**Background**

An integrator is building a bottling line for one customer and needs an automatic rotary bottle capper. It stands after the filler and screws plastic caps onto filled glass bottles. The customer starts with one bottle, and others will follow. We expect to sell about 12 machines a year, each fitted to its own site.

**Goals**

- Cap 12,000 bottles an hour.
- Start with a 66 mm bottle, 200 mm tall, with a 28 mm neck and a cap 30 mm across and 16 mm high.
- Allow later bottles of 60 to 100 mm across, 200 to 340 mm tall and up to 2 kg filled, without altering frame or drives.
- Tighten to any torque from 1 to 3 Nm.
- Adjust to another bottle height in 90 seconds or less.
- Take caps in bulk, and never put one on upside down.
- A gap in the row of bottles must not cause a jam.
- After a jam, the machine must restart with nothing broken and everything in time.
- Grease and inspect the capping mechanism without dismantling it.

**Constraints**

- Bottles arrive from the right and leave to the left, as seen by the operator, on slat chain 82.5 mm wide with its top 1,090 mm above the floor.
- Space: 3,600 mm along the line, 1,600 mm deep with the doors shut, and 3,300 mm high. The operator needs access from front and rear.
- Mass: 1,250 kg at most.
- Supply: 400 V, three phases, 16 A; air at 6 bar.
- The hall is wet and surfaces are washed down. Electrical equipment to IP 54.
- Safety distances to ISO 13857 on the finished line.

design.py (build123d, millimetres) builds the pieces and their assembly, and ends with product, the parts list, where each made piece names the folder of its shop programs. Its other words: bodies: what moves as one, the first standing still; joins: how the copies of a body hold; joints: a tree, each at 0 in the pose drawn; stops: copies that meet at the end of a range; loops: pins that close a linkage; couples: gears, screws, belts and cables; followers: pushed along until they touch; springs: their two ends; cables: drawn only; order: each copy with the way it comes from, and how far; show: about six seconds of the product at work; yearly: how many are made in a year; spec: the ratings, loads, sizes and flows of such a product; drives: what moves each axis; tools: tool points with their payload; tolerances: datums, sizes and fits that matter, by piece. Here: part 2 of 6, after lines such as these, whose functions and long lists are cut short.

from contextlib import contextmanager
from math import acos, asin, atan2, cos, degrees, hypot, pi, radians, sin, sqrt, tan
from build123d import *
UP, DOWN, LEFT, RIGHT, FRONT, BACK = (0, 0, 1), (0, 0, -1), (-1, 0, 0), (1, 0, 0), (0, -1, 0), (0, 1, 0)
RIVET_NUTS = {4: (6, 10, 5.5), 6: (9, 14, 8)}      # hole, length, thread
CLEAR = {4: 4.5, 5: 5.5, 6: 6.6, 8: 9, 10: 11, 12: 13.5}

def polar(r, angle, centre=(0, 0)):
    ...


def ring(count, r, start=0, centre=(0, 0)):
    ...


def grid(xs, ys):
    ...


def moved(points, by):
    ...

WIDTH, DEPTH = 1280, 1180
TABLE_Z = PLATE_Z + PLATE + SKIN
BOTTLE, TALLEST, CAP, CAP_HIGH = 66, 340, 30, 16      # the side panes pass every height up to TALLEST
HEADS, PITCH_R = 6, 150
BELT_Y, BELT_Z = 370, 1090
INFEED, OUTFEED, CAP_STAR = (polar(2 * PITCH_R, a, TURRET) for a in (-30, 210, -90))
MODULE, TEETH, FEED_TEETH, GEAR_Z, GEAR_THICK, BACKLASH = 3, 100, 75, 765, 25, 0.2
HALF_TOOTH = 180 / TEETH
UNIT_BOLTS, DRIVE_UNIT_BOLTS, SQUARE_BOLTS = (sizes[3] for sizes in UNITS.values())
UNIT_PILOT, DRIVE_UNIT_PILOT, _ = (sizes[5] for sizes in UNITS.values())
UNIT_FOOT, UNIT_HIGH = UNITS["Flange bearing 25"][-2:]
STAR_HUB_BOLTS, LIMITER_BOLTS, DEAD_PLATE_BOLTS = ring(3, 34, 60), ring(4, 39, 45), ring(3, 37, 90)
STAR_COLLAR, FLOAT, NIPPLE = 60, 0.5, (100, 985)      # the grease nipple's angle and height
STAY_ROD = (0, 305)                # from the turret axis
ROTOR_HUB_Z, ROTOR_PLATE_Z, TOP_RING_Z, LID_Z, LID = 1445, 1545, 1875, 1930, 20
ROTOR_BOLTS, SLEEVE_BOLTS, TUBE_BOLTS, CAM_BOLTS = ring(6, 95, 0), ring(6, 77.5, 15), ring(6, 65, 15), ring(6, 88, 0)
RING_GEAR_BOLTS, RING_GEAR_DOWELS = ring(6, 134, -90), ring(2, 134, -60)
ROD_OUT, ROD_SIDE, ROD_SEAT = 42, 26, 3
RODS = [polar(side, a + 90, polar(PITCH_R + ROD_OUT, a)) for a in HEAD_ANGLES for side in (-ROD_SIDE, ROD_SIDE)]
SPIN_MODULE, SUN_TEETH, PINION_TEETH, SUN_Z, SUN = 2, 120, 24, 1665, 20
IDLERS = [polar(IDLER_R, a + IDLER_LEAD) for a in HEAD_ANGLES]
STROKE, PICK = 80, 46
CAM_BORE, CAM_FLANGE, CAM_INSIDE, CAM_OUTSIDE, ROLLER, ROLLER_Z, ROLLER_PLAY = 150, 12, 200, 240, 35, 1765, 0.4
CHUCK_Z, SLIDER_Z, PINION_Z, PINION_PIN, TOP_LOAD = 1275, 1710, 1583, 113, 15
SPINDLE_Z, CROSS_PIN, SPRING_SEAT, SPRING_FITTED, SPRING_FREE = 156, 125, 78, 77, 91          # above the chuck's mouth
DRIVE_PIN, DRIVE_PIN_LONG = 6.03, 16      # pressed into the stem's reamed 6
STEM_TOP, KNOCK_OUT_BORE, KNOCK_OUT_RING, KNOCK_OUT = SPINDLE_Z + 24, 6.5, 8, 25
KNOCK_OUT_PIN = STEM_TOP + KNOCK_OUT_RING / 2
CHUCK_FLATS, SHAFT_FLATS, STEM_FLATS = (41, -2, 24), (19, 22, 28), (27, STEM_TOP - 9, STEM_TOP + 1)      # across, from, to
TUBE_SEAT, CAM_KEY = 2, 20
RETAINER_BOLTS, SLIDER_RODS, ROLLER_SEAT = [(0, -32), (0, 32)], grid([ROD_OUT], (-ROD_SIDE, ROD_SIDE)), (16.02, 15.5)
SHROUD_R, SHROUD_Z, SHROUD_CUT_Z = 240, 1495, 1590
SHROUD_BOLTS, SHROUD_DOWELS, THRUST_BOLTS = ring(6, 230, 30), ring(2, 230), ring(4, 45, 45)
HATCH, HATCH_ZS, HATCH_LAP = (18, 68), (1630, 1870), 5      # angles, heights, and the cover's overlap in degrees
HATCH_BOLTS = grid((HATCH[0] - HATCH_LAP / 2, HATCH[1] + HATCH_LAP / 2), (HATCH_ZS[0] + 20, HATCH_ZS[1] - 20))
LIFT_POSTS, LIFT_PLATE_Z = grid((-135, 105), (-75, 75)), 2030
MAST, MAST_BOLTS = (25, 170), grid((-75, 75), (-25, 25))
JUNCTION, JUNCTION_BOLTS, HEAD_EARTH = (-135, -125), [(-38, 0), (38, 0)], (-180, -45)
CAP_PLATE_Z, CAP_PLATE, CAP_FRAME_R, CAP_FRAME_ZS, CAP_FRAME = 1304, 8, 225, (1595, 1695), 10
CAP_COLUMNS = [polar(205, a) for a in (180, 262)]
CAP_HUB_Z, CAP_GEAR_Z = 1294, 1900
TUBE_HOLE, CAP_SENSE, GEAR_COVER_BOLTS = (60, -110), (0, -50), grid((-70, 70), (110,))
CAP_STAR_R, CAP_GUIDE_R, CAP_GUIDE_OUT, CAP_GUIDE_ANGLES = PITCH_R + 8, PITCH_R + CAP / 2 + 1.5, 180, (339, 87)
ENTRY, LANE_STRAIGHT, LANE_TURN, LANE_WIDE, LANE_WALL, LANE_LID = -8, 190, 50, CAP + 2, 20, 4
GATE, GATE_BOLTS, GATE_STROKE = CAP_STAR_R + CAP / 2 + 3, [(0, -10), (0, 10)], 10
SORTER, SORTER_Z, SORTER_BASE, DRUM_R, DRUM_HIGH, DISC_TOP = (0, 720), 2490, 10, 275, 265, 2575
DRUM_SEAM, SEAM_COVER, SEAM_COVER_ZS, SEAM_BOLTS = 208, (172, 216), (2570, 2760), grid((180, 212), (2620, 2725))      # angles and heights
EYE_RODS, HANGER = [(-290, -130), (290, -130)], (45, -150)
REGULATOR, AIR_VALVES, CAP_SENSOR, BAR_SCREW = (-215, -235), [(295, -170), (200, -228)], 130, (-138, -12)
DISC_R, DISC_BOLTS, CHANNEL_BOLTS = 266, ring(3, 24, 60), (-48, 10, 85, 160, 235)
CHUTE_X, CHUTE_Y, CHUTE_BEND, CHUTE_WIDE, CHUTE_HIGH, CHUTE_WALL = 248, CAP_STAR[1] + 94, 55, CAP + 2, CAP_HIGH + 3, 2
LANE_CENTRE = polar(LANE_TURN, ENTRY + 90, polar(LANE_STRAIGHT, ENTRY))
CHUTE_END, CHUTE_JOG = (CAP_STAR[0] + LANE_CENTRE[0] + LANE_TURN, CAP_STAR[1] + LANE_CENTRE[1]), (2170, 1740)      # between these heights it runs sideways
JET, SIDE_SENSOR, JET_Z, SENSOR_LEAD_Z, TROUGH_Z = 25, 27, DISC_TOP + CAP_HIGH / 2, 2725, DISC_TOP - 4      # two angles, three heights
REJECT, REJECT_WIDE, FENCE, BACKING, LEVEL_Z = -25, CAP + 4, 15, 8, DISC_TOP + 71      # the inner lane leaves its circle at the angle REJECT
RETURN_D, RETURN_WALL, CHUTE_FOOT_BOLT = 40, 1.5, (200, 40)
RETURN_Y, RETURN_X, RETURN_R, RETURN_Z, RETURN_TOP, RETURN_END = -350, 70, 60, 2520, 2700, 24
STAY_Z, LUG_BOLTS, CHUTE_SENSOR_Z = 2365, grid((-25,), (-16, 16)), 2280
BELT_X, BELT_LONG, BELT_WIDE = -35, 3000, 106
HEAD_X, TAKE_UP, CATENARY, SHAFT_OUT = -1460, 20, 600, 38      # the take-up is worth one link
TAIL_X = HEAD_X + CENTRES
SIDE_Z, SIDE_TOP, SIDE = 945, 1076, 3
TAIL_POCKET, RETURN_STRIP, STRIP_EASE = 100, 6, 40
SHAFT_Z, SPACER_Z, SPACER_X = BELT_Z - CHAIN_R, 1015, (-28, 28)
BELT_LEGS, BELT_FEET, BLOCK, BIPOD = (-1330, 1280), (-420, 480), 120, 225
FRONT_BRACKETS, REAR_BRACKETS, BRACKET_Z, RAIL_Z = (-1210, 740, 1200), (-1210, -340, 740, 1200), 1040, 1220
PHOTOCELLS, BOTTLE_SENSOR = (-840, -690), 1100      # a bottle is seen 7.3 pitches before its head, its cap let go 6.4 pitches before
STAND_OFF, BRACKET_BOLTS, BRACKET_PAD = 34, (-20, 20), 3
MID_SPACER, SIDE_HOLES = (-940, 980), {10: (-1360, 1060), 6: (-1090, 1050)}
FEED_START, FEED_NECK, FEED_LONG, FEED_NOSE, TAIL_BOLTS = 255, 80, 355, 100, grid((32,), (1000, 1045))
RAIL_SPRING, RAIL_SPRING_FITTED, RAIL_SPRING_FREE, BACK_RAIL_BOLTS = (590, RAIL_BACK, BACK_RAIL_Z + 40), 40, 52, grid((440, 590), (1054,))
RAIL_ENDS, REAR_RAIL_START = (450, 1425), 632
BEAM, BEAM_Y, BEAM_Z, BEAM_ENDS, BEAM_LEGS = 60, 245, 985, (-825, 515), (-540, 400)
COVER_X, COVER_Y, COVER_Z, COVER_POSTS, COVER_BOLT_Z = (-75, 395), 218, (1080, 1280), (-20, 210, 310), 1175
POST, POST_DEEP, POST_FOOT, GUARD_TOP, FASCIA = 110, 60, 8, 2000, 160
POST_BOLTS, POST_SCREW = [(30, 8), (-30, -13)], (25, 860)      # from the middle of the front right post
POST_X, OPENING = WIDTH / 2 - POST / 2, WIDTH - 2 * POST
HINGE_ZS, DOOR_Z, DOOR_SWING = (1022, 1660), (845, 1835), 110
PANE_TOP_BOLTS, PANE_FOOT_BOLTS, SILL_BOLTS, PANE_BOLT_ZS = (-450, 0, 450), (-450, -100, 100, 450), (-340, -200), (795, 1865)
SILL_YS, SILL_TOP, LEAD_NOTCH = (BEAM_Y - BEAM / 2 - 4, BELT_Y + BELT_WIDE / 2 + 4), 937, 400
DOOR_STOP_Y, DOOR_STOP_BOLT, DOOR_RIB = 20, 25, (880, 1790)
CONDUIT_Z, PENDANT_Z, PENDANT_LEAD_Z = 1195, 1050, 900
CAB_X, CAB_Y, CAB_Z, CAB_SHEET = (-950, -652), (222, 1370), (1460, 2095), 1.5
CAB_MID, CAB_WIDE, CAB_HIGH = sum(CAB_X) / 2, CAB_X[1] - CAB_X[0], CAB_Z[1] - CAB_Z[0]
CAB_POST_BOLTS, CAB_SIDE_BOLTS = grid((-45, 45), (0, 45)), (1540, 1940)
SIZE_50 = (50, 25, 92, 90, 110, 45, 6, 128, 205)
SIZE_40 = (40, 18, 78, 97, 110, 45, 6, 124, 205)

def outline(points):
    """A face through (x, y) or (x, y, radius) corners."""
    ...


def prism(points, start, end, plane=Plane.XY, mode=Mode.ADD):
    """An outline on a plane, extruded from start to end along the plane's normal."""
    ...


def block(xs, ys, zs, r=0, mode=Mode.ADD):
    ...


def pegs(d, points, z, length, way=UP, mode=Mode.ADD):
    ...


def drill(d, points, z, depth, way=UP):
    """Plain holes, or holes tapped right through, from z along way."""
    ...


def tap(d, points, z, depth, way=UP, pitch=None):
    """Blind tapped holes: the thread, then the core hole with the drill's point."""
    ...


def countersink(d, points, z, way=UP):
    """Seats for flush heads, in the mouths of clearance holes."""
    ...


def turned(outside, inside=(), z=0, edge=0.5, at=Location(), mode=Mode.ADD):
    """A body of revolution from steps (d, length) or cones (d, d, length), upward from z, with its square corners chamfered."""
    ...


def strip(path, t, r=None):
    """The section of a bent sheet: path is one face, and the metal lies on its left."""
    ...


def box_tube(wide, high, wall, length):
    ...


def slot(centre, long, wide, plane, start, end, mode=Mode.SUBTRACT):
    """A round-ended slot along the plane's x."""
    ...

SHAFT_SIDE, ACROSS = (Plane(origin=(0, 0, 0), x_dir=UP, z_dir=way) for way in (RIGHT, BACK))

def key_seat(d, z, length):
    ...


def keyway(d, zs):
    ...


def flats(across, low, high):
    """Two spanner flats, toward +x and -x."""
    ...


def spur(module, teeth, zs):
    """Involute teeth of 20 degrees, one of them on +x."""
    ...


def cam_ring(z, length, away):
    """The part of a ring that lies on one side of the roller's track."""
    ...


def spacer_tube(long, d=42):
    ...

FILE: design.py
def make_sun_gear():
    with BuildPart() as part:
        spur(SPIN_MODULE, SUN_TEETH, (0, SUN))
        drill(110, [(0, 0)], 0, SUN)
        drill(CLEAR[8], TUBE_BOLTS, 0, SUN)
        drill(6, CAM_BOLTS, 0, SUN)
    return part.part


CAM_KEY_ZS = (SUN_Z + SUN + 1 + CAM_KEY / 2, LID_Z - 1 - CAM_KEY / 2)


def make_head_tube():
    """Both cams are centred on it, and clocked by two keys in line."""
    long = LID_Z + TUBE_SEAT - SUN_Z - SUN
    with BuildPart() as part:
        turned([(CAM_BORE - 0.06, long)], [(110, 10), (112, long - 10)])
        tap(8, TUBE_BOLTS, 0, 20)
        tap(8, TUBE_BOLTS, long, 22, DOWN)
        for z in CAM_KEY_ZS:
            key_seat(CAM_BORE, z - SUN_Z - SUN, CAM_KEY)
    return part.part


CAM_LOW, CAM_HIGH = ROLLER_Z - ROLLER / 2 + STROKE + 2 - SUN_Z - SUN, LID_Z - ROLLER_Z - ROLLER / 2 + 2
LOWER_TRACK, UPPER_TRACK = -ROLLER / 2 - 0.03, ROLLER / 2 + ROLLER_PLAY


def cam_flange(z):
    turned([(CAM_INSIDE + 2, CAM_FLANGE)], [(CAM_BORE, CAM_FLANGE)], z=z, edge=0)
    drill(CLEAR[6], CAM_BOLTS, z, CAM_FLANGE)
    keyway(CAM_BORE, (z, z + CAM_FLANGE))


def make_lower_cam():
    with BuildPart() as part:
        cam_ring(SUN_Z + SUN, CAM_LOW, LOWER_TRACK)
        cam_flange(0)
    return part.part


def make_upper_cam():
    with BuildPart() as part:
        cam_ring(LID_Z - CAM_HIGH, CAM_HIGH, UPPER_TRACK)
        cam_flange(CAM_HIGH - CAM_FLANGE)
    return part.part


def make_rotor_hub():
    with BuildPart() as part:
        turned([(170, 85), (210, 15), (169.9, 95)], [(139.97, 45), (130, 130), (139.97, 20)])       # N7 seats
        drill(CLEAR[8], ROTOR_BOLTS, 85, 15)
        tap(8, SLEEVE_BOLTS, 0, 17)
    return part.part


def make_drive_sleeve():
    with BuildPart() as part:
        turned([(134, 205), (170, 15), (139.9, 3)], [(110, 223)], z=-220)
        keyway(110, (-220, 3))
        drill(CLEAR[8], SLEEVE_BOLTS, -15, 15)
    return part.part


def make_rotor_plate():
    with BuildPart() as part:
        turned([(424, 20)], [(170, 20)], edge=0)
        drill(32, ring(HEADS, PITCH_R, -90), 0, 20)
        drill(8, ROTOR_BOLTS, 0, 20)
        drill(CLEAR[8], RODS + IDLERS, 0, 20)
        drill(16, RODS + IDLERS, 20, ROD_SEAT, DOWN)
    return part.part


def make_top_ring():
    with BuildPart() as part:
        turned([(424, 15)], [(246, 15)], edge=0)
        drill(6, RING_GEAR_BOLTS, 0, 15)
        drill(5, RING_GEAR_DOWELS, 0, 15)
        drill(CLEAR[8], RODS, 0, 15)
        drill(16, RODS, 0, ROD_SEAT)
    return part.part


def make_ring_gear():
    with BuildPart() as part:
        spur(MODULE, TEETH, (0, GEAR_THICK))
        drill(246, [(0, 0)], 0, GEAR_THICK)
        drill(CLEAR[6], ring(6, 134, -HALF_TOOTH), 0, GEAR_THICK)
        drill(5, ring(2, 134, 30 - HALF_TOOTH), 0, GEAR_THICK)
    return part.part


def make_guide_rod():
    long = TOP_RING_Z - ROTOR_PLATE_Z - 20 + 2 * ROD_SEAT
    with BuildPart() as part:
        turned([(15.96, long)])
        tap(8, [(0, 0)], 0, 16)
        tap(8, [(0, 0)], long, 16, DOWN)
    return part.part


def make_idler_post():
    with BuildPart() as part:
        turned([(15.96, ROD_SEAT - 0.2), (24, 100), (16, 2), (11.99, 11.7)], z=0.2 - ROD_SEAT)
        tap(8, [(0, 0)], 0.2 - ROD_SEAT, 16)
        tap(6, [(0, 0)], 113.7, 12, DOWN)
    return part.part


def make_idler():
    with BuildPart() as part:
        spur(SPIN_MODULE, PINION_TEETH, (0, 16))
        drill(24, [(0, 0)], 0, 16)
        drill(27.98, [(0, 0)], 0, 12)      # N7 seat
    return part.part


def make_slider():
    with BuildPart() as part:
        block((-28, 58), (-40, 40), (0, 80))
        drill(42, [(0, 0)], 0, 16)
        drill(36, [(0, 0)], 0, 28)
        drill(18, SLIDER_RODS, 0, 80)
        tap(5, RETAINER_BOLTS, 0, 12)
        tap(16, [(-28, 0, ROLLER_Z - SLIDER_Z)], 0, 34, RIGHT, 1.5)
        drill(ROLLER_SEAT[0], [(-28, 0, ROLLER_Z - SLIDER_Z)], 0, ROLLER_SEAT[1], RIGHT)      # takes the plain shank of the KR35's stud
    return part.part


def make_bearing_retainer():
    with BuildPart() as part:
        prism([(-25, -18, 10), (0, -46, 9), (25, -18, 10), (25, 18, 10), (0, 46, 9), (-25, 18, 10)], 0, 4)
        drill(36, [(0, 0)], 0, 4)
        drill(CLEAR[5], RETAINER_BOLTS, 0, 4)
    return part.part


def make_spindle():
    pin = KNOCK_OUT_PIN - SPINDLE_Z
    with BuildPart() as part:
        turned([(20, 20), (17.6, 4), (24.96, SLIDER_Z - CHUCK_Z - STEM_TOP), (20, 24)])        # M20 x 1.5 below, M20 x 1 above
        turned([(KNOCK_OUT_BORE, pin + KNOCK_OUT + 8), (KNOCK_OUT_BORE, 0, KNOCK_OUT_BORE / 2 * tan(radians(31)))], edge=0, mode=Mode.SUBTRACT)
        slot((pin + KNOCK_OUT / 2 - 0.25, 0), KNOCK_OUT + 3.5, 3.2, ACROSS, -13, 13)
        drill(5, [(0, -15, PINION_Z + PINION_PIN - CHUCK_Z - SPINDLE_Z)], 0, 30, BACK)
    return part.part


def make_pinion():
    with BuildPart() as part:
        spur(SPIN_MODULE, PINION_TEETH, (0, 105))
        pegs(36, [(0, 0)], 105, 16)
        drill(25, [(0, 0)], 0, 121)
        drill(5, [(0, -20, PINION_PIN)], 0, 40, BACK)
    return part.part


# ---------------------------------------------------------------- magnetic head, drawn from the chuck's mouth
def make_head_stem():
    with BuildPart() as part:
        turned([(31.95, STEM_TOP - 90)], z=90)
        tap(20, [(0, 0)], STEM_TOP, 26, DOWN, 1.5)
        drill(KNOCK_OUT_BORE, [(0, 0)], 90, STEM_TOP - 90)
        drill(6, [(0, -20, CROSS_PIN)], 0, 40, BACK)
        flats(*STEM_FLATS)
    return part.part


def make_drive_pin():
    """Two of them turn the clutch body and stop its travel. They are bronze, and slide in its greased slots."""
    with BuildPart() as part:
        turned([(DRIVE_PIN, DRIVE_PIN_LONG)])
    return part.part


def make_knock_out_rod():
    """It lies on the cap by its weight. At the top of the lift its ring meets the spindle's bush, and it pushes an unused cap out of the chuck."""
    with BuildPart() as part:
        turned([(6, KNOCK_OUT_PIN + 5.5)], z=0.5, edge=0)
        drill(3, [(0, -3, KNOCK_OUT_PIN)], 0, 6, BACK)
    return part.part


def make_knock_out_ring():
    with BuildPart() as part:
        turned([(34, KNOCK_OUT_RING)], [(25.3, KNOCK_OUT_RING)], z=STEM_TOP)
        drill(3, [(0, -17, KNOCK_OUT_PIN)], 0, 34, BACK)
    return part.part


def make_clutch_body():
    with BuildPart() as part:
        turned([(68, 7), (70, 8), (67.6, 4), (76, 6), (42, 57)], [(35, 11), (28, 6), (32, 65)], z=53)        # M70 x 1.5
        slot((CROSS_PIN - TOP_LOAD / 2, 0), TOP_LOAD + 6.1, 6.1, ACROSS, -22, 22)
    return part.part


def make_clutch_cup():
    """Turning it on its thread sets the slip torque; a set screw locks it."""
    with BuildPart() as part:
        turned([(77, 43)], [(26, 4), (68.4, 27), (70, 12)], z=28)
        drill(4, [(0, -39, 56)], 0, 8, BACK)
    return part.part


def make_chuck_shaft():
    with BuildPart() as part:
        turned([(12, 8.5), (9.4, 3), (24, 18.5), (15, 30.5)], [(KNOCK_OUT_BORE, 60.5)], z=10.5)        # M12 below, M15 x 1 above
        flats(*SHAFT_FLATS)
    return part.part


def make_disc_spacer():
    """The lock nut clamps bearing, spacer and hysteresis disc against the shaft's shoulder."""
    with BuildPart() as part:
        turned([(21, 8.5)], [(15.1, 8.5)], z=44.5, edge=0.3)
    return part.part


def make_chuck():
    with BuildPart() as part:
        turned([(46, 16), (46, 30, 6)], [(36, 10), (12, 12)])
        flats(*CHUCK_FLATS)
    return part.part


def make_top_load_spring():
    with BuildPart() as part:
        turned([(54, SPRING_FITTED)], [(45, SPRING_FITTED)], edge=0)
    return part.part


# ---------------------------------------------------------------- shroud, lid and lift
def shell(r, t, zs, seam):
    """A rolled shell; its butt seam lies at an angle."""
    turned([(2 * r, zs[1] - zs[0])], [(2 * (r - t), zs[1] - zs[0])], z=zs[0], edge=0, at=Rot(0, 0, seam))
    prism([(0, 0), polar(2 * r, seam - 0.03), polar(2 * r, seam + 0.03)], *zs, mode=Mode.SUBTRACT)


def sector(angles, zs, r=900):
    """Cuts a window through a shell."""
    prism([(0, 0), *[polar(r, angles[0] + (angles[1] - angles[0]) * k / 2) for k in range(3)]], *zs, mode=Mode.SUBTRACT)


def make_shroud():
    with BuildPart() as part:
        shell(SHROUD_R, 2, (SHROUD_Z, LID_Z), 90)
        sector((-155, -25), (SHROUD_Z, SHROUD_CUT_Z))
        sector((-123, -57), (CAP_GEAR_Z - 5, LID_Z))
        sector(HATCH, HATCH_ZS)
        for angle, z in HATCH_BOLTS:
            drill(RIVET_NUTS[4][0], [polar(SHROUD_R, angle)], z, 4, (*polar(-1, angle), 0))
    return part.part


def rolled_cover(r, angles, zs, bolts):
    section = outline([(r, zs[0]), (r + 1.5, zs[0]), (r + 1.5, zs[1]), (r, zs[1])])
    revolve(Rot(0, 0, angles[0]) * (Plane.XZ * section), Axis.Z, angles[1] - angles[0])
    for angle, z in bolts:
        drill(CLEAR[4], [polar(r + 2, angle)], z, 4, (*polar(-1, angle), 0))


def make_hatch_cover():
    """Behind it the cams, rollers and spin gears are greased and looked at, head by head"""
    with BuildPart() as part:
        rolled_cover(SHROUD_R, (HATCH[0] - HATCH_LAP, HATCH[1] + HATCH_LAP), (HATCH_ZS[0] - 12, HATCH_ZS[1] + 12), HATCH_BOLTS)
    return part.part


def make_shroud_ring():
    with BuildPart() as part:
        turned([(2 * SHROUD_R - 4, 8)], [(440, 8)], edge=0)
        drill(6, SHROUD_BOLTS, 0, 8)
        drill(5, SHROUD_DOWELS, 0, 8)
    return part.part


def make_lid():
    with BuildPart() as part:
        with BuildSketch():
            Circle(SHROUD_R + 5)
            with Locations((0, 250)):
                RectangleRounded(130, 240, 50)
        extrude(amount=LID)
        drill(54, [(0, 0)], 0, LID)
        drill(CAM_BORE, [(0, 0)], 0, TUBE_SEAT)
        drill(5, SHROUD_DOWELS, 0, LID)
        drill(55, [STAY_ROD], 0, LID)
        drill(CLEAR[8], TUBE_BOLTS, 0, LID)
        drill(CLEAR[6], SHROUD_BOLTS, 0, LID)
        drill(6, CAM_BOLTS + THRUST_BOLTS + moved(JUNCTION_BOLTS, JUNCTION) + moved(GEAR_COVER_BOLTS, (0, -2 * PITCH_R)), 0, LID)
        drill(8, LIFT_POSTS + moved(MAST_BOLTS, MAST) + [HEAD_EARTH], 0, LID)
    return part.part


def make_thrust_housing():
    with BuildPart() as part:
        turned([(110, 12), (76, 23)], [(62, 23.8), (54, 11.2)])
        drill(CLEAR[6], THRUST_BOLTS, 0, 12)
    return part.part


def make_lift_post():
    with BuildPart() as part:
        turned([(22, LIFT_PLATE_Z - LID_Z - LID)], [(10, LIFT_PLATE_Z - LID_Z - LID)], edge=0)
    return part.part


def make_lift_plate():
    with BuildPart() as part:
        block((-150, 120), (-90, 90), (0, 10), 15)
        drill(50, [(0, 0)], 0, 10)
        drill(CLEAR[6], ring(4, SIZE_50[5], 45), 0, 10)
        drill(CLEAR[8], LIFT_POSTS, 0, 10)
    return part.part


# ---------------------------------------------------------------- cap star
def lane(u, v):
    """A point of the cap lane: u from the star's axis along the lane's straight, v across it, against the star's travel."""
    return polar(v, ENTRY + 90, polar(u, ENTRY))


def lane_edge(v, r):
    """Where a line along the lane's straight meets a circle about the star."""
    return lane(sqrt(r ** 2 - v ** 2), v)


def lane_bend(r):
    """Three points of an arc of the lane's turn, from the chute to the straight."""
    return [polar(r, (ENTRY - 90) * k / 2, LANE_CENTRE) for k in range(3)]


LANE_IN, LANE_OUT = LANE_TURN - LANE_WIDE / 2, LANE_TURN + LANE_WIDE / 2
OUTER_WALL_BOLTS, INNER_WALL_BOLTS = [polar(LANE_OUT + LANE_WALL / 2, a, LANE_CENTRE) for a in (-12, -55, -105)], [lane(172, 32), lane(208, 40)]


def make_cap_frame_plate():
    with BuildPart() as part:
        pegs(2 * CAP_FRAME_R, [(0, 0)], 0, CAP_FRAME)
        drill(2 * SHROUD_R, [(0, 2 * PITCH_R)], 0, CAP_FRAME)
        prism([polar(side, 62, polar(out, -28)) for out, side in ((185, -200), (250, -200), (250, 200), (185, 200))], 0, CAP_FRAME, mode=Mode.SUBTRACT)
        drill(UNIT_PILOT, [(0, 0)], 0, CAP_FRAME)      # bored in line after welding, from the shroud ring's dowel holes
        drill(20, [TUBE_HOLE], 0, CAP_FRAME)
        drill(10, UNIT_BOLTS, 0, CAP_FRAME)
        drill(CLEAR[8], CAP_COLUMNS, 0, CAP_FRAME)
        drill(8, [CHUTE_FOOT_BOLT], 0, CAP_FRAME)
    return part.part


def make_cap_column():
    long = CAP_FRAME_ZS[0] - CAP_PLATE_Z - CAP_PLATE
    with BuildPart() as part:
        turned([(25, long)], edge=0)
        tap(8, [(0, 0)], 0, 22)
        tap(8, [(0, 0)], long, 22, DOWN)
    return part.part


def make_cap_column_spacer():
    long = CAP_FRAME_ZS[1] - CAP_FRAME_ZS[0] - CAP_FRAME
    with BuildPart() as part:
        turned([(25, long)], [(15, long)], edge=0)
    return part.part


def make_cap_plate():
    """Behind the guide it is cut back, so that a cap that a head knocks out falls clear. The bottles leave under it, so its screws lie flush"""
    ear = LANE_OUT + LANE_WALL + 2
    x, y = LANE_CENTRE[0] + ear, LANE_CENTRE[1] - 0.5
    with BuildPart() as part:
        pegs(2 * CAP_FRAME_R, [(0, 0)], 0, CAP_PLATE)
        block((-CAP_FRAME_R, CAP_FRAME_R), (PITCH_R + 18, CAP_FRAME_R), (0, CAP_PLATE), mode=Mode.SUBTRACT)
        sector((CAP_GUIDE_ANGLES[1] - 1, 135), (0, CAP_PLATE))
        extrude(outline([(0, 0), *[polar(400, a) for a in (CAP_GUIDE_ANGLES[1] - 1, 135)]]) & Face(Wire.make_circle(CAP_GUIDE_OUT + 3)), CAP_PLATE, dir=UP)
        prism([(150, y), (150, y - ear), (x, y - ear, ear - 2), (x, y, 2)], 0, CAP_PLATE)
        drill(96, [(0, 0)], 0, CAP_PLATE)
        drill(CLEAR[8], CAP_COLUMNS, 0, CAP_PLATE)
        countersink(8, CAP_COLUMNS, 0)
        drill(4, OUTER_WALL_BOLTS + INNER_WALL_BOLTS, 0, CAP_PLATE)
    return part.part


def make_cap_guide():
    """It keeps the caps in their pockets until the chuck has them."""
    start, end = CAP_GUIDE_ANGLES
    with BuildPart() as part:
        with BuildSketch() as plan:
            with BuildLine():
                for r in (CAP_GUIDE_R, CAP_GUIDE_OUT):
                    ThreePointArc(polar(r, start), polar(r, 220), polar(r, end))
                for angle in CAP_GUIDE_ANGLES:
                    Line(polar(CAP_GUIDE_R, angle), polar(CAP_GUIDE_OUT, angle))
            make_face()
            fillet(plan.vertices(), 3)
        extrude(amount=8)
    return part.part


def make_outer_lane_wall():
    near, far = (lane_edge(LANE_TURN - r, CAP_GUIDE_R - 0.3) for r in (LANE_OUT, LANE_OUT + LANE_WALL))
    inner, outer = lane_bend(LANE_OUT), lane_bend(LANE_OUT + LANE_WALL)
    with BuildPart() as part:
        with BuildSketch() as plan:
            with BuildLine():
                for arc in (inner, outer):
                    ThreePointArc(*arc)
                Polyline(inner[2], near, far, outer[2])
                Line(inner[0], outer[0])
            make_face()
            fillet(plan.vertices().sort_by(Axis.X)[:2] + plan.vertices().sort_by(Axis.Y)[-2:], 2)
        extrude(amount=LANE_WALL)
        drill(CLEAR[4], OUTER_WALL_BOLTS, 0, LANE_WALL)
    return part.part


def make_inner_lane_wall():
    bend, clear = lane_bend(LANE_IN), CAP_STAR_R + 3
    with BuildPart() as part:
        with BuildSketch() as plan:
            with BuildLine():
                ThreePointArc(*bend)
                Polyline(bend[2], lane_edge(LANE_WIDE / 2, clear), (clear, LANE_CENTRE[1]), bend[0])
            make_face()
            fillet(plan.vertices().sort_by(Axis.X)[:2] + plan.vertices().sort_by(Axis.X)[-1:], 2)
        extrude(amount=LANE_WALL)
        drill(CLEAR[4], INNER_WALL_BOLTS, 0, LANE_WALL)
    return part.part


def make_lane_lid():
    """It reaches over the star's pocket, and carries the gate."""
    bend, reach = lane_bend(LANE_OUT + LANE_WALL), PITCH_R - 10
    with BuildPart() as part:
        with BuildSketch() as plan:
            with BuildLine():
                ThreePointArc(*bend)
                Polyline(bend[2], lane(reach, LANE_TURN - LANE_OUT - LANE_WALL), (reach, LANE_CENTRE[1]), bend[0])
            make_face()
            fillet(plan.vertices().sort_by(Axis.X)[:2], 8)
        extrude(amount=LANE_LID)
        drill(CLEAR[4], OUTER_WALL_BOLTS + INNER_WALL_BOLTS, 0, LANE_LID)
        drill(9, [lane(GATE, 0)], 0, LANE_LID)
        drill(4, [lane(GATE + u, v) for u, v in GATE_BOLTS], 0, LANE_LID)
    return part.part


def make_cap_star():
    """Saw-toothed. The first cap waits on a tooth's land, follows the receding ramp down into the seat, and the next tooth's hook takes it away.
    The hook is flared, so that the chuck can carry the cap out"""
    seat, flare, ramp = CAP / 2 + 0.5, 15, 42
    heel = polar(seat, -90 - flare, (PITCH_R, 0))
    run = -heel[0] * cos(radians(flare)) + heel[1] * sin(radians(flare))
    tip = polar(run + sqrt(run ** 2 + CAP_STAR_R ** 2 - heel[0] ** 2 - heel[1] ** 2), -flare, heel)
    floor = polar(seat, 172, (PITCH_R, 0))
    with BuildPart() as part:
        with BuildSketch() as plan:
            with BuildLine():
                for k in range(HEADS):
                    spin = lambda p, more=0: polar(hypot(*p), degrees(atan2(p[1], p[0])) + (k + more) * 360 / HEADS)
                    top = polar(CAP_STAR_R, ramp)
                    Line(spin(tip), spin(heel))
                    ThreePointArc(spin(heel), spin(polar(seat, 215, (PITCH_R, 0))), spin(floor))
                    ThreePointArc(spin(floor), spin(polar((PITCH_R - seat + CAP_STAR_R) / 2 + 1, ramp / 2)), spin(top))
                    RadiusArc(spin(top), spin(tip, 1), -CAP_STAR_R)
            make_face()
            fillet([v for v in plan.vertices() if hypot(v.X, v.Y) > CAP_STAR_R - 0.01], 1.5)
        extrude(amount=6)
        drill(45.2, [(0, 0)], 0, 6)
        drill(CLEAR[6], STAR_HUB_BOLTS, 0, 6)
    return part.part


CAP_LIMITER_Z, CAP_LIMITER_ZS = CAP_GEAR_Z + 15, (-28, 17)      # its flange face, and the two ends of its bore
CAP_SHAFT_TOP = CAP_LIMITER_Z + CAP_LIMITER_ZS[1]


def make_cap_shaft():
    long = CAP_SHAFT_TOP - CAP_HUB_Z
    with BuildPart() as part:
        turned([(25, long)])
        tap(8, [(0, 0)], 0, 18)
        tap(8, [(0, 0)], long, 18, DOWN)
        key_seat(25, 25, 32)
        key_seat(25, long - 25, 32)
    return part.part


def make_lower_cap_spacer():
    with BuildPart() as part:
        spacer_tube(CAP_FRAME_ZS[0] - UNIT_HIGH - CAP_HUB_Z - 50 - FLOAT, 50)
    return part.part


def make_upper_cap_spacer():
    with BuildPart() as part:
        spacer_tube(CAP_LIMITER_Z + CAP_LIMITER_ZS[0] - CAP_FRAME_ZS[1] - CAP_FRAME - UNIT_HIGH)
    return part.part


def make_cap_gear():
    with BuildPart() as part:
        spur(MODULE, TEETH, (0, 15))
        drill(60.1, [(0, 0)], 0, 15)
        drill(CLEAR[6], LIMITER_BOLTS, 0, 15)
    return part.part

def make_cap_gear_cover():
    """It lies on the lid and shuts the cap gear's mesh off from above; behind the fascia"""
    half, deep, flanks, back = MODULE * TEETH / 2 + 15, 58, 112, 130
    with BuildPart() as part:
        prism(strip([(-half, -deep), (-half, 0), (half, 0), (half, -deep)], 2), -flanks, half - 4, Plane.XZ)
        prism(strip([(-half, -deep), (-half, 0), (back, 0)], 2), 4 - half, half - 4, Plane.YZ)
        drill(13, [CAP_SENSE, (0, 2 * PITCH_R - 230)], 0, 2)
        drill(CLEAR[6], GEAR_COVER_BOLTS, 0, 2)
    return part.part


# ---------------------------------------------------------------- sorter
# The disc turns clockwise and throws flat caps under the channel lid, where a fence shuts them into single file. A sensor looks down on the cap
# that stands before the jet, and the jet blows one that lies open side up into the inner lane. That lane runs out through the wall on its
# tangent, into the trough, and a second jet tumbles the cap back into the drum.
DRUM_Z = SORTER_Z + SORTER_BASE


def make_mast():
    with BuildPart() as part:
        box_tube(120, 60, 4, SORTER_Z - LID_Z - LID - 10)
    return part.part


def make_mast_foot():
    with BuildPart() as part:
        block((-90, 90), (-40, 40), (0, 10), 8)
        drill(CLEAR[8], MAST_BOLTS, 0, 10)
        drill(20, [(0, 0)], 0, 10)
    return part.part


def make_sorter_base():
    with BuildPart() as part:
        with BuildSketch():
            Circle(DRUM_R + 6)
            add(outline([(-315, -105, 15), (-315, -165, 15), (-235, -262, 15), (-150, -262, 15), (0, 0)]))
            add(outline([(318, -105, 15), (0, 0), (170, -248, 15), (222, -248, 10), (222, -190, 5), (318, -190, 15)]))
        extrude(amount=SORTER_BASE)
        drill(74, [(0, 0)], 0, SORTER_BASE)
        drill(CLEAR[6], ring(4, SIZE_40[5], 45), 0, SORTER_BASE)
        drill(CLEAR[10], EYE_RODS, 0, SORTER_BASE)
        drill(12, [REGULATOR, *AIR_VALVES], 0, SORTER_BASE)
    return part.part


EXIT_WINDOW, SENSOR_WINDOW, REJECT_WINDOW = (-34, -11), (-64, -59), (-71, -57)
RETURN_IN, LANE_R = RETURN_X - 2 * RETURN_R, DRUM_R - 2 - CAP / 2
REJECT_R, REJECT_RUN = polar(hypot(RETURN_X, RETURN_Y), degrees(atan2(RETURN_Y, RETURN_X)) - REJECT)
REJECT_IN, REJECT_OUT, CHEEK_X = REJECT_R - REJECT_WIDE / 2, REJECT_R + REJECT_WIDE / 2, CHUTE_X - CHUTE_WIDE / 2 - CHUTE_WALL
FENCE_BOLTS = [polar(233, 40), polar(REJECT_IN - 8, 0), polar(140, REJECT - 90, polar(REJECT_IN - 8, REJECT))]
DIVIDER_BOLTS = [polar(235, 0), polar(235, -10), polar(90, REJECT - 90, polar(REJECT_OUT + 9, REJECT))]


def at_wall(r, wall=DRUM_R - 3):
    """Where a line of the inner lane's straight, r from the axis, meets the drum."""
    return polar(wall, REJECT - degrees(acos(r / wall)))


def make_drum():
    with BuildPart() as part:
        shell(DRUM_R, 2, (DRUM_Z, DRUM_Z + DRUM_HIGH), DRUM_SEAM)
        sector(EXIT_WINDOW, (DISC_TOP - 5, DISC_TOP + CHUTE_HIGH + 3))
        sector(REJECT_WINDOW, (TROUGH_Z + 2, DISC_TOP + CHUTE_HIGH))
        drill(6, [polar(DRUM_R, JET)], JET_Z, 4, (*polar(-1, JET), 0))
        drill(10, [polar(DRUM_R, SIDE_SENSOR)], SENSOR_LEAD_Z, 4, (*polar(-1, SIDE_SENSOR), 0))
        entry = -90 + degrees(asin(RETURN_IN / (DRUM_R - 1)))
        drill(RETURN_D + 2, [polar(DRUM_R, entry)], RETURN_TOP, 8, (*polar(-1, entry), 0))
        sector(SENSOR_WINDOW, (LEVEL_Z - 7.5, LEVEL_Z + 7.5))
        for angle in CHANNEL_BOLTS:
            drill(CLEAR[6], [polar(DRUM_R, angle)], DISC_TOP + CHUTE_HIGH + 6, 4, (*polar(-1, angle), 0))
        for angle, z in SEAM_BOLTS:
            drill(RIVET_NUTS[4][0], [polar(DRUM_R, angle)], z, 4, (*polar(-1, angle), 0))
    return part.part


def make_seam_cover():
    with BuildPart() as part:
        rolled_cover(DRUM_R, SEAM_COVER, SEAM_COVER_ZS, SEAM_BOLTS)
    return part.part


def make_channel_lid():
    """Only caps that lie flat pass under it to the rim. Its wide part roofs both lanes"""
    outer, narrow, wide, edge = DRUM_R - 2.25, DRUM_R - 42, REJECT_IN - 16, CHEEK_X - 2
    mouth = CHUTE_START - SORTER[1] + 2
    with BuildPart() as part:
        with BuildSketch() as plan:
            with BuildLine():
                corner, back = (sqrt(outer ** 2 - mouth ** 2), mouth), (edge, -sqrt(outer ** 2 - edge ** 2))
                Polyline(polar(narrow, 250), polar(outer, 250))
                ThreePointArc(polar(outer, 250), polar(outer, 90), corner)
                Polyline(corner, (edge, mouth), back)
                ThreePointArc(back, polar(outer, -50), at_wall(wide, outer))
                Line(at_wall(wide, outer), polar(wide, REJECT))
                ThreePointArc(polar(wide, REJECT), polar(wide, 0), polar(wide, JET))
                Line(polar(wide, JET), polar(narrow, 65))
                ThreePointArc(polar(narrow, 65), polar(narrow, 160), polar(narrow, 250))
            make_face()
            fillet([plan.vertices().sort_by_distance((*p, 0))[0] for p in ((edge, mouth), polar(narrow, 65), polar(wide, JET))], 6)
        extrude(amount=12)
        drill(12, [polar(LANE_R, SIDE_SENSOR)], 0, 12)      # M12 x 1
        drill(CLEAR[4], FENCE_BOLTS + DIVIDER_BOLTS, 0, 12)
        for angle in CHANNEL_BOLTS:
            tap(6, [polar(DRUM_R - 2.2, angle)], 6, 16, (*polar(-1, angle), 0))
    return part.part


def make_lane_fence():
    """It hangs under the channel lid: first the inner wall of the outer lane, then of the inner lane"""
    lane_in, back = LANE_R - CAP / 2 - 2, REJECT_IN - 16
    with BuildPart() as part:
        with BuildSketch() as plan:
            with BuildLine():
                ThreePointArc(polar(lane_in - 4, 58), polar(lane_in, 45), polar(lane_in, JET + 7))
                Line(polar(lane_in, JET + 7), polar(REJECT_IN, JET - 6))
                ThreePointArc(polar(REJECT_IN, JET - 6), polar(REJECT_IN, 0), polar(REJECT_IN, REJECT))
                Polyline(polar(REJECT_IN, REJECT), at_wall(REJECT_IN), at_wall(back), polar(back, REJECT))
                ThreePointArc(polar(back, REJECT), polar(back, 0), polar(back, JET))
                Polyline(polar(back, JET), polar(lane_in - 10, 58), polar(lane_in - 4, 58))
            make_face()
            fillet([plan.vertices().sort_by_distance((*p, 0))[0] for p in (polar(lane_in, JET + 7), polar(REJECT_IN, JET - 6), polar(back, JET))], 6)
        extrude(amount=FENCE)
        drill(4, FENCE_BOLTS, 0, FENCE)
    return part.part


def make_lane_divider():
    """Between the two lanes; it leads the outer one into the chute and the inner one to the wall"""
    lane_in, edge, mouth = LANE_R - CAP / 2 - 1, CHEEK_X - 0.5, CHUTE_START - SORTER[1] + 1
    with BuildPart() as part:
        with BuildSketch():
            with BuildLine():
                corner, back = (edge, mouth), (edge, -sqrt((DRUM_R - 3) ** 2 - edge ** 2))
                Polyline(polar(REJECT_OUT, 4), polar(lane_in - 5, 11), polar(lane_in - 2, 11), polar(lane_in, 4))
                ThreePointArc(polar(lane_in, 4), polar(lane_in, -5), corner)
                Line(corner, back)
                ThreePointArc(back, polar(DRUM_R - 3, -45), at_wall(REJECT_OUT))
                Line(at_wall(REJECT_OUT), polar(REJECT_OUT, REJECT))
                ThreePointArc(polar(REJECT_OUT, REJECT), polar(REJECT_OUT, -10), polar(REJECT_OUT, 4))
            make_face()
        extrude(amount=FENCE)
        drill(4, DIVIDER_BOLTS, 0, FENCE)
    return part.part


def make_sorter_shaft():
    low = SORTER_Z - SIZE_40[3] + SIZE_40[2] / 2
    with BuildPart() as part:
        turned([(18, SIZE_40[2] - 1), (28, DISC_TOP - 12 - BACKING - 15 - low), (70, 15)], z=1 - SIZE_40[2])
        tap(8, [(0, 0)], 1 - SIZE_40[2], 18)
        drill(6, DISC_BOLTS, DISC_TOP - 12 - BACKING - low, 15, DOWN)
        key_seat(18, -25, 32)
    return part.part


def make_sorter_disc():
    with BuildPart() as part:
        turned([(2 * DISC_R, 12)], edge=0)
        drill(CLEAR[6], DISC_BOLTS, 0, 12)
    return part.part


def make_backing_plate():
    """Under the plastic disc, which would creep below the chute's floor"""
    with BuildPart() as part:
        turned([(2 * DISC_R - 12, BACKING)], edge=0)
        drill(CLEAR[6], DISC_BOLTS, 0, BACKING)
    return part.part


def make_sorter_cone():
    with BuildPart() as part:
        turned([(150, 3), (150, 70, 22)])
        drill(CLEAR[6], DISC_BOLTS, 0, 25)
    return part.part


def make_eye_rod():
    with BuildPart() as part:
        turned([(20, 270)], edge=0)
        tap(10, [(0, 0)], 0, 22)
        tap(10, [(0, 0)], 270, 22, DOWN)
    return part.part


def make_return_tube():
    """Caps that lie the wrong way up drop in at the short end, and air blows them back into the drum."""
    with BuildPart() as part:
        with BuildLine() as path:
            Line((RETURN_X, RETURN_Y, TROUGH_Z), (RETURN_X, RETURN_Y, RETURN_Z))
            ThreePointArc((RETURN_X, RETURN_Y, RETURN_Z), (RETURN_X - RETURN_R, RETURN_Y, RETURN_Z - RETURN_R), (RETURN_IN, RETURN_Y, RETURN_Z))
            rise = Line((RETURN_IN, RETURN_Y, RETURN_Z), (RETURN_IN, RETURN_Y, RETURN_TOP - RETURN_R))
            bend = TangentArc(rise @ 1, (RETURN_IN, RETURN_Y + RETURN_R, RETURN_TOP), tangent=UP)
            Line(bend @ 1, (RETURN_IN, RETURN_Y + RETURN_R + RETURN_END, RETURN_TOP))
        with BuildSketch(Plane(origin=(RETURN_X, RETURN_Y, TROUGH_Z))):
            Circle(RETURN_D / 2)
            Circle(RETURN_D / 2 - RETURN_WALL, mode=Mode.SUBTRACT)
        sweep(path=path.line)
    return part.part


def make_reject_trough():
    """Drawn along -y; it stands in line with the inner lane."""
    left, right = REJECT_R - 29, REJECT_R + 29
    start = lambda x: sqrt(DRUM_R ** 2 - x ** 2) + 2
    with BuildPart() as part:
        prism(strip([(left, 24), (left, 0), (right, 0), (right, 24)], 2), start(right - 5), 25 - REJECT_RUN, Plane.XZ)
        block((left, left + 5), (-start(left), 0), (0, 24), mode=Mode.SUBTRACT)
        drill(2 * DRUM_R, [(0, 0)], 0, 24)
        drill(RETURN_D - 2 * RETURN_WALL, [(REJECT_R, REJECT_RUN)], 0, 2)
    return part.part


def make_trough_hood():
    """Stops the caps over the return tube, and carries its jet"""
    with BuildPart() as part:
        prism(strip([(-23, 4), (-23, 22), (30, 22)], 2), -27, 27, Plane.YZ)
        drill(6, [(0, 0)], 22, 2)
    return part.part


def make_sensor_bar():
    with BuildPart() as part:
        prism([(-150, -85, 5), (-40, -85, 5), (-40, -14, 3), (195, -14, 5), (195, 14, 5), (CAP_SENSOR + 14, 14, 3), (CAP_SENSOR + 14, 45, 5),
               (CAP_SENSOR - 14, 45, 5), (CAP_SENSOR - 14, 14, 3), (-40, 14, 3), (-40, 45, 5), (-150, 45, 55)], 0, 4)
        drill(12, [(CAP_SENSOR, LEVEL_Z - DISC_TOP - 40)], 0, 4)
        drill(6, [BAR_SCREW], 0, 4)
        for centre, long in (((-95, -68), 85), ((-95, -48), 85), ((-95, -28), 85), ((-85, -4), 60), ((-78, 20), 45), ((50, 0), 40), ((110, 0), 40), ((168, 0), 30)):
            slot(centre, long, 8, Plane.XY, 0, 4)
    return part.part


def make_hanger():
    with BuildPart() as part:
        turned([(35, SORTER_Z - STAY_Z - 10)], [(31, SORTER_Z - STAY_Z - 10)], edge=0)
    return part.part


STAY_FROM = moved([HANGER], SORTER)[0]
STAY_TO = (CHUTE_X - CHUTE_WIDE / 2 - CHUTE_WALL, CHUTE_Y)


def make_chute_stay():
    (x, y), (u, v) = STAY_FROM, STAY_TO
    with BuildPart() as part:
        prism([(x - 55, y - 5, 5), (u - 40, v - 30, 20), (u, v - 30, 3), (u, v + 30, 3), (u - 40, v + 30, 20), (x - 45, y + 52, 5)], 0, 10)
        drill(20, [STAY_FROM], 0, 10)
        drill(8, moved(LUG_BOLTS, STAY_TO), 0, 10)
    return part.part


def make_chute_lug():
    with BuildPart() as part:
        prism([(-40, -30, 8), (0, -30), (0, 30), (-40, 30, 8)], -6, 0)
        drill(CLEAR[8], LUG_BOLTS, -6, 6)
    return part.part


def make_chute_foot():
    """Holds the chute's lower end to the cap star's frame."""
    x, y = CHUTE_FOOT_BOLT
    middle, face = CHUTE_END[0] - CAP_STAR[0], CHUTE_Y - CHUTE_HIGH / 2 - CHUTE_WALL - CAP_STAR[1]
    with BuildPart() as part:
        prism([(x - 14, y - 14, 8), (middle + 15, y - 14, 12), (middle + 15, face), (middle - 15, face), (middle - 15, y + 14, 6), (x - 14, y + 14, 8)], 0, 6)
        drill(CLEAR[8], [CHUTE_FOOT_BOLT], 0, 6)
    return part.part


def make_sensor_boss():
    with BuildPart() as part:
        turned([(25, 12)])
        drill(12, [(0, 0)], 0, 12)      # M12 x 1, tapped after welding
    return part.part


CHUTE_LOW, CHUTE_TOP = CAP_PLATE_Z + CAP_PLATE + 1 + CHUTE_HIGH / 2, DISC_TOP - 1 + CHUTE_HIGH / 2      # a step down at each end
CHUTE_START = SORTER[1] - 70


def chute_band(left, right, start):
    def edge(o):
        return [(start, CHUTE_TOP + o), (CHUTE_Y - o, CHUTE_TOP + o, CHUTE_BEND + o), (CHUTE_Y - o, CHUTE_LOW + o, CHUTE_BEND - o), (CHUTE_END[1] + 0.3, CHUTE_LOW + o)]
    return edge(left) + edge(right)[::-1]


def chute_course(left, right):
    """The band between two offsets from the chute's middle line, seen from the front."""
    shift = CHUTE_END[0] - CHUTE_X
    edge = lambda o: [(o, DISC_TOP + 50), (o, CHUTE_JOG[0]), (o + shift, CHUTE_JOG[1]), (o + shift, CAP_PLATE_Z)]
    return edge(left) if right is None else edge(left) + edge(right)[::-1]


def make_chute_cheek():
    with BuildPart() as part:
        prism(strip(chute_course(0, None), CHUTE_WALL, 4), -CHUTE_START, 0, Plane.XZ)
        prism(chute_band(-CHUTE_HIGH / 2, CHUTE_HIGH / 2, CHUTE_START), -10, 100, Plane.YZ, Mode.INTERSECT)
        block((0, CHUTE_WALL), (CHUTE_START - 70, CHUTE_START), (DISC_TOP - 1, DISC_TOP + 1.5), mode=Mode.SUBTRACT)
    return part.part


def chute_strip(offset, start):
    half = CHUTE_WIDE / 2 + CHUTE_WALL
    prism(chute_band(offset, offset + CHUTE_WALL, start), -half - 10, 110, Plane.YZ)
    prism(chute_course(-half, half), -start, 0, Plane.XZ, Mode.INTERSECT)
    for z, x in ((1490, CHUTE_END[0]), (1660, CHUTE_END[0]), (CHUTE_SENSOR_Z, CHUTE_X), (2440, CHUTE_X)):
        slot((z, x - CHUTE_X), 110, 12, ACROSS, CHUTE_Y - 20, CHUTE_Y + 20)


def make_chute_floor():
    with BuildPart() as part:
        chute_strip(-CHUTE_HIGH / 2 - CHUTE_WALL, CHUTE_START)
        drill(2 * DISC_R + 3, [(SORTER[0] - CHUTE_X, SORTER[1])], DISC_TOP - 5, 10)
    return part.part


def make_chute_roof():
    with BuildPart() as part:
        chute_strip(CHUTE_HIGH / 2, CHUTE_START)
    return part.part


# ---------------------------------------------------------------- conveyor
def side_nuts(s):
    """Where the front (-1) or rear (1) side has its M6 rivet nuts."""
    brackets = [(x + dx, BRACKET_Z) for x in (FRONT_BRACKETS if s < 0 else REAR_BRACKETS + PHOTOCELLS) for dx in BRACKET_BOLTS]
    return brackets + (moved(TAIL_BOLTS, (FEED_START + FEED_LONG + 5, 0)) if s < 0 else BACK_RAIL_BOLTS)


def conveyor_side(s):
    """s is -1 for the front side and 1 for the rear; the origin lies on the floor under the conveyor's middle line.
    The lower flange is cut back at both ends: the chain's slack hangs behind the drive, and the return run drops to the tail sprocket."""
    y, faces = s * BELT_WIDE / 2, sorted((-s * BELT_WIDE / 2, s * (SIDE - BELT_WIDE / 2)))
    path = [(y - s * 24, SIDE_Z), (y, SIDE_Z), (y, SIDE_TOP), (y - s * 24, SIDE_TOP)]
    prism(strip(path[::s], SIDE), HEAD_X + 5, TAIL_X - 5, Plane.YZ)
    for xs in ((HEAD_X, HEAD_X + CATENARY), (TAIL_X - TAIL_POCKET, TAIL_X)):
        block(xs, (-BELT_WIDE, BELT_WIDE), (SIDE_Z, SIDE_Z + 2 * SIDE), mode=Mode.SUBTRACT)
    prism([(x, z, 8) for x, z in ((BELT_X - BELT_LONG / 2, SIDE_Z + 6), (BELT_X + BELT_LONG / 2, SIDE_Z + 6), (BELT_X + BELT_LONG / 2, SIDE_TOP - 6), (BELT_X - BELT_LONG / 2, SIDE_TOP - 6))],
          *faces, Plane.XZ)
    holes = lambda d, points: drill(d, [(u, y, v) for u, v in points], 0, SIDE, (0, -s, 0))
    holes(40, [(HEAD_X, SHAFT_Z)])
    holes(CLEAR[8], [(x + dx, SPACER_Z) for x in BELT_LEGS + BELT_FEET for dx in SPACER_X] + [MID_SPACER])
    for d, point in SIDE_HOLES.items():
        holes(d, [point])
    holes(RIVET_NUTS[6][0], side_nuts(s))
    for d, points in ((32, [(0, 0)]), (CLEAR[10], SQUARE_BOLTS)):
        for centre in moved(points, (TAIL_X + TAKE_UP / 2, SHAFT_Z)):
            slot(centre, d + TAKE_UP, d, Plane.XZ, *faces)
    return holes


def make_front_side():
    with BuildPart() as part:
        holes = conveyor_side(-1)
        holes(CLEAR[10], moved(SQUARE_BOLTS, (HEAD_X, SHAFT_Z)))
    return part.part


def make_rear_side():
    with BuildPart() as part:
        holes = conveyor_side(1)
        holes(CLEAR[6], ring(4, SIZE_50[5], 45, (HEAD_X, SHAFT_Z)))
    return part.part


def make_nut_plate():
    with BuildPart() as part:
        block((-45, 45), (-45, 45), (0, 8), 10)
        drill(32, [(0, 0)], 0, 8)
        drill(10, SQUARE_BOLTS, 0, 8)
    return part.part


def make_conveyor_spacer():
    long = BELT_WIDE - 2 * SIDE
    with BuildPart() as part:
        turned([(20, long)], edge=0)
        tap(8, [(0, 0)], 0, 16)
        tap(8, [(0, 0)], long, 16, DOWN)
    return part.part


def make_head_shaft():
    with BuildPart() as part:
        turned([(25, 280)])
        key_seat(25, SHAFT_OUT + BELT_WIDE / 2, 32)
        key_seat(25, SHAFT_OUT + BELT_WIDE + SIZE_50[3], 32)
    return part.part


def make_tail_shaft():
    with BuildPart() as part:
        turned([(25, BELT_WIDE + 2 * SHAFT_OUT)])
        key_seat(25, SHAFT_OUT + BELT_WIDE / 2, 32)
    return part.part


def make_conveyor_foot():
    with BuildPart() as part:
        prism(strip([(0, SPACER_Z + 18 - TABLE_Z), (0, 0), (42, 0)], 4), -45, 45, Plane.YZ)
        drill(CLEAR[8], [(x, 0, SPACER_Z - TABLE_Z) for x in SPACER_X], 0, 4, BACK)
        drill(CLEAR[8], grid(SPACER_X, [28]), 0, 4)
    return part.part


LEG_HEAD_Z, LEG_TUBE_Z = 895, 290


def make_leg_cheek():
    with BuildPart() as part:
        block((-45, 45), (LEG_HEAD_Z - 18, SPACER_Z + 18), (0, 4), 4)
        drill(CLEAR[8], grid(SPACER_X, (LEG_HEAD_Z, SPACER_Z)), 0, 4)
    return part.part


def make_leg_tube():
    with BuildPart() as part:
        turned([(60, 570)], [(56, 570)], edge=0)
    return part.part


def make_wooden_block():
    with BuildPart() as part:
        block((-50, 50), (-50, 50), (0, BLOCK))
    return part.part


def make_bracket_pad():
    with BuildPart() as part:
        block((-35, 35), (-22, 22), (0, BRACKET_PAD), 3)
        drill(CLEAR[6], grid(BRACKET_BOLTS, [0]), 0, BRACKET_PAD)
    return part.part


def make_bracket_rod():
    with BuildPart() as part:
        turned([(12, 260)], edge=0)
    return part.part


def make_guide_rail():
    with BuildPart() as part:
        block((0, 8), (-15, 15), (0, RAIL_ENDS[1] - RAIL_ENDS[0]), 2)
    return part.part


def make_rear_rail():
    with BuildPart() as part:
        block((0, 8), (-15, 15), (0, RAIL_ENDS[1] - REAR_RAIL_START), 2)
        drill(12, [(0, 0, BOTTLE_SENSOR - REAR_RAIL_START)], 0, 8, RIGHT)      # M12 x 1
    return part.part


# ---------------------------------------------------------------- beam and feed screw cover
def make_beam():
    with BuildPart() as part:
        box_tube(BEAM, BEAM, 3, BEAM_ENDS[1] - BEAM_ENDS[0])
    return part.part


def make_beam_cap():
    with BuildPart() as part:
        block((-BEAM / 2, BEAM / 2), (-BEAM / 2, BEAM / 2), (0, 3), 6)
    return part.part


def make_beam_leg():
    with BuildPart() as part:
        box_tube(40, 40, 3, BEAM_Z - TABLE_Z - 8)
    return part.part


def make_beam_foot():
    with BuildPart() as part:
        block((-50, 50), (-24, 24), (0, 8), 6)
        drill(CLEAR[8], [(-36, 0), (36, 0)], 0, 8)
    return part.part


def make_cabinet_post():
    with BuildPart() as part:
        box_tube(48, 48, 3, CAB_Z[0] - 8 - BEAM_Z - BEAM)
    return part.part


def make_cabinet_seat():
    with BuildPart() as part:
        block((-62, 62), (-24, 62), (0, 8), 6)
        drill(8, CAB_POST_BOLTS, 0, 8)
    return part.part


def make_cover_post():
    with BuildPart() as part:
        block((-15, 15), (0, 12), (0, COVER_BOLT_Z + 40 - BEAM_Z - BEAM))
        drill(6, [(0, 0, COVER_BOLT_Z - BEAM_Z - BEAM)], 0, 12, BACK)
    return part.part


def make_cover_stop():
    with BuildPart() as part:
        turned([(30, 186), (30, 22, 4)], edge=0)
    return part.part


def make_screw_cover():
    low, high = COVER_Z
    with BuildPart() as part:
        prism(strip([(90, high), (0, high), (0, low)], 2), *COVER_X, Plane.YZ)
        prism([(COVER_X[0], low), (COVER_X[0] + 70, low), (COVER_X[0], low + 72)], -2, 0, Plane.XZ, Mode.SUBTRACT)
        drill(CLEAR[6], [(x, 0, COVER_BOLT_Z) for x in COVER_POSTS], 0, 2, BACK)
    return part.part


# ---------------------------------------------------------------- guard
POST_Z = TABLE_Z + POST_FOOT
HINGE_BOLTS = grid((20,), (-28, 28))


def guard_post(s):
    """s is the side on which its door hangs, seen from outside."""
    box_tube(POST, POST_DEEP, 3, GUARD_TOP - 3 - POST_Z)
    drill(RIVET_NUTS[6][0], [(s * (POST / 2 + 1 - u), -POST_DEEP / 2, z + v - POST_Z) for z in HINGE_ZS for u, v in HINGE_BOLTS], 0, 3, BACK)
    drill(RIVET_NUTS[6][0], [(-s * POST_SCREW[0], -POST_DEEP / 2, POST_SCREW[1] - POST_Z)], 0, 3, BACK)


def make_right_post():
    with BuildPart() as part:
        guard_post(-1)
    return part.part


def make_left_post():
    with BuildPart() as part:
        guard_post(1)
    return part.part


def make_pendant_post():
    with BuildPart() as part:
        guard_post(1)
        drill(12, [(-POST / 2, 0, PENDANT_Z - POST_Z)], 0, 3, RIGHT)
        drill(10, [(0, POST_DEEP / 2, PENDANT_LEAD_Z - POST_Z)], 0, 3, FRONT)
    return part.part


def make_conduit_post():
    with BuildPart() as part:
        guard_post(-1)
        drill(40, [(-POST / 2, 0, CONDUIT_Z - POST_Z)], 0, POST, RIGHT)
        drill(CLEAR[8], [(POST / 2, 0, z - POST_Z) for z in CAB_SIDE_BOLTS], 0, 3, LEFT)
    return part.part


def make_post_foot():
    with BuildPart() as part:
        block((-POST / 2, POST / 2), (-POST_DEEP / 2, POST_DEEP / 2), (0, POST_FOOT), 6)
        drill(8, POST_BOLTS, 0, POST_FOOT)
    return part.part


def make_post_cap():
    with BuildPart() as part:
        block((-POST / 2, POST / 2), (-POST_DEEP / 2, POST_DEEP / 2), (0, 3), 6)
    return part.part


def fascia():
    prism(strip([(45, GUARD_TOP), (0, GUARD_TOP), (0, GUARD_TOP - FASCIA), (45, GUARD_TOP - FASCIA)], 2), -OPENING / 2, OPENING / 2, Plane.YZ)


SWITCH_BOLTS = grid((-30, 30), (30,))
ACTUATOR, ACTUATOR_BOLTS = (OPENING / 2 - 25, DOOR_Z[1] - 16), grid((-9, 9), (0,))


def make_door_fascia():
    with BuildPart() as part:
        fascia()
        drill(RIVET_NUTS[4][0], SWITCH_BOLTS, GUARD_TOP - FASCIA, 2)
    return part.part


def make_side_fascia():
    with BuildPart() as part:
        fascia()
        drill(RIVET_NUTS[4][0], [(x, 0, PANE_BOLT_ZS[1]) for x in PANE_TOP_BOLTS], 0, 2, BACK)
    return part.part


def make_guard_door():
    with BuildPart() as part:
        block((2, OPENING / 2 - 3), DOOR_Z, (0, 8), 4)
        drill(CLEAR[6], [(u, z + v) for z in HINGE_ZS for u, v in HINGE_BOLTS] + [(OPENING / 2 - 45, 1400)], 0, 8)
        drill(CLEAR[4], moved(ACTUATOR_BOLTS, ACTUATOR), 0, 8)
    return part.part


def make_door_rib():
    """Glued inside a door's free edge"""
    with BuildPart() as part:
        prism([(0, DOOR_RIB[0]), (45, DOOR_RIB[0] + 90, 20), (45, DOOR_RIB[1] - 90, 20), (0, DOOR_RIB[1])], 0, 8)
    return part.part


def make_door_stop():
    """Both leaves shut against it at the foot"""
    with BuildPart() as part:
        block((-40, 40), (8 - DOOR_STOP_Y, DOOR_STOP_Y - 8), (0, 30), 3)
        drill(CLEAR[6], grid((-DOOR_STOP_BOLT, DOOR_STOP_BOLT), [0]), 0, 30)
    return part.part


def side_pane(beside):
    """A change part for each diameter: its slot hugs the conveyor, the rails and the bottle, and clears the tallest. beside: the slot's edge in front of the conveyor"""
    low, high, half = PANE_BOLT_ZS[0] - 18, PANE_BOLT_ZS[1] + 18, OPENING / 2 - 2
    near, far, top = BELT_Y - BOTTLE / 2 - 14, BELT_Y + BOTTLE / 2 + 14, BELT_Z + TALLEST + CAP_HIGH
    opening = [(SILL_YS[0], low, 4), *beside, (near, BELT_Z + 12, 4), (near, top, 20), (far, top, 20), (far, BELT_Z + 12, 4), (SILL_YS[1], BELT_Z, 10), (SILL_YS[1], low, 4)]
    prism([(-half, low, 4), *[(y - DEPTH / 2, z, r) for y, z, r in opening], (half, low, 4), (half, high, 4), (-half, high, 4)], 0, 5)
    drill(CLEAR[4], grid(PANE_TOP_BOLTS, PANE_BOLT_ZS[1:]) + grid(PANE_FOOT_BOLTS, PANE_BOLT_ZS[:1]), 0, 5)


def make_side_pane():
    front = BELT_Y - BELT_WIDE / 2 - 14
    with BuildPart() as part:
        side_pane([(SILL_YS[0], SILL_TOP + 2, 6), (front, SILL_TOP + 2, 4), (front, BELT_Z, 10)])
    return part.part


def make_outfeed_pane():
    front, back, top = BELT_Y - BELT_WIDE / 2 - 4, BEAM_Y + BEAM / 2 + 4, BEAM_Z + BEAM + 4
    with BuildPart() as part:
        side_pane([(SILL_YS[0], top, 6), (back, top, 6), (back, SILL_TOP + 2, 4), (front, SILL_TOP + 2, 4), (front, BELT_Z, 10)])
    return part.part


def make_pane_sill():
    """Shuts a pane's slot under the conveyor; leads pass in its notch"""
    (near, far), low = SILL_YS, PANE_BOLT_ZS[0] - 18
    edge = [(near + 2, low, 4), (far - 2, low, 4), (far - 2, SILL_TOP, 2), (LEAD_NOTCH + 16, SILL_TOP, 2), (LEAD_NOTCH + 16, SILL_TOP - 20, 6),
            (LEAD_NOTCH - 16, SILL_TOP - 20, 6), (LEAD_NOTCH - 16, SILL_TOP, 2), (near + 2, SILL_TOP, 8)]
    with BuildPart() as part:
        prism([(y - DEPTH / 2, z, r) for y, z, r in edge], 0, 5)
        drill(CLEAR[4], grid(SILL_BOLTS, PANE_BOLT_ZS[:1]), 0, 5)
    return part.part


# ---------------------------------------------------------------- cabinet
CAB_POST = (CAB_MID, CAB_Y[0] + 24)
CAB_MID_Z, LIP = sum(CAB_Z) / 2, 30
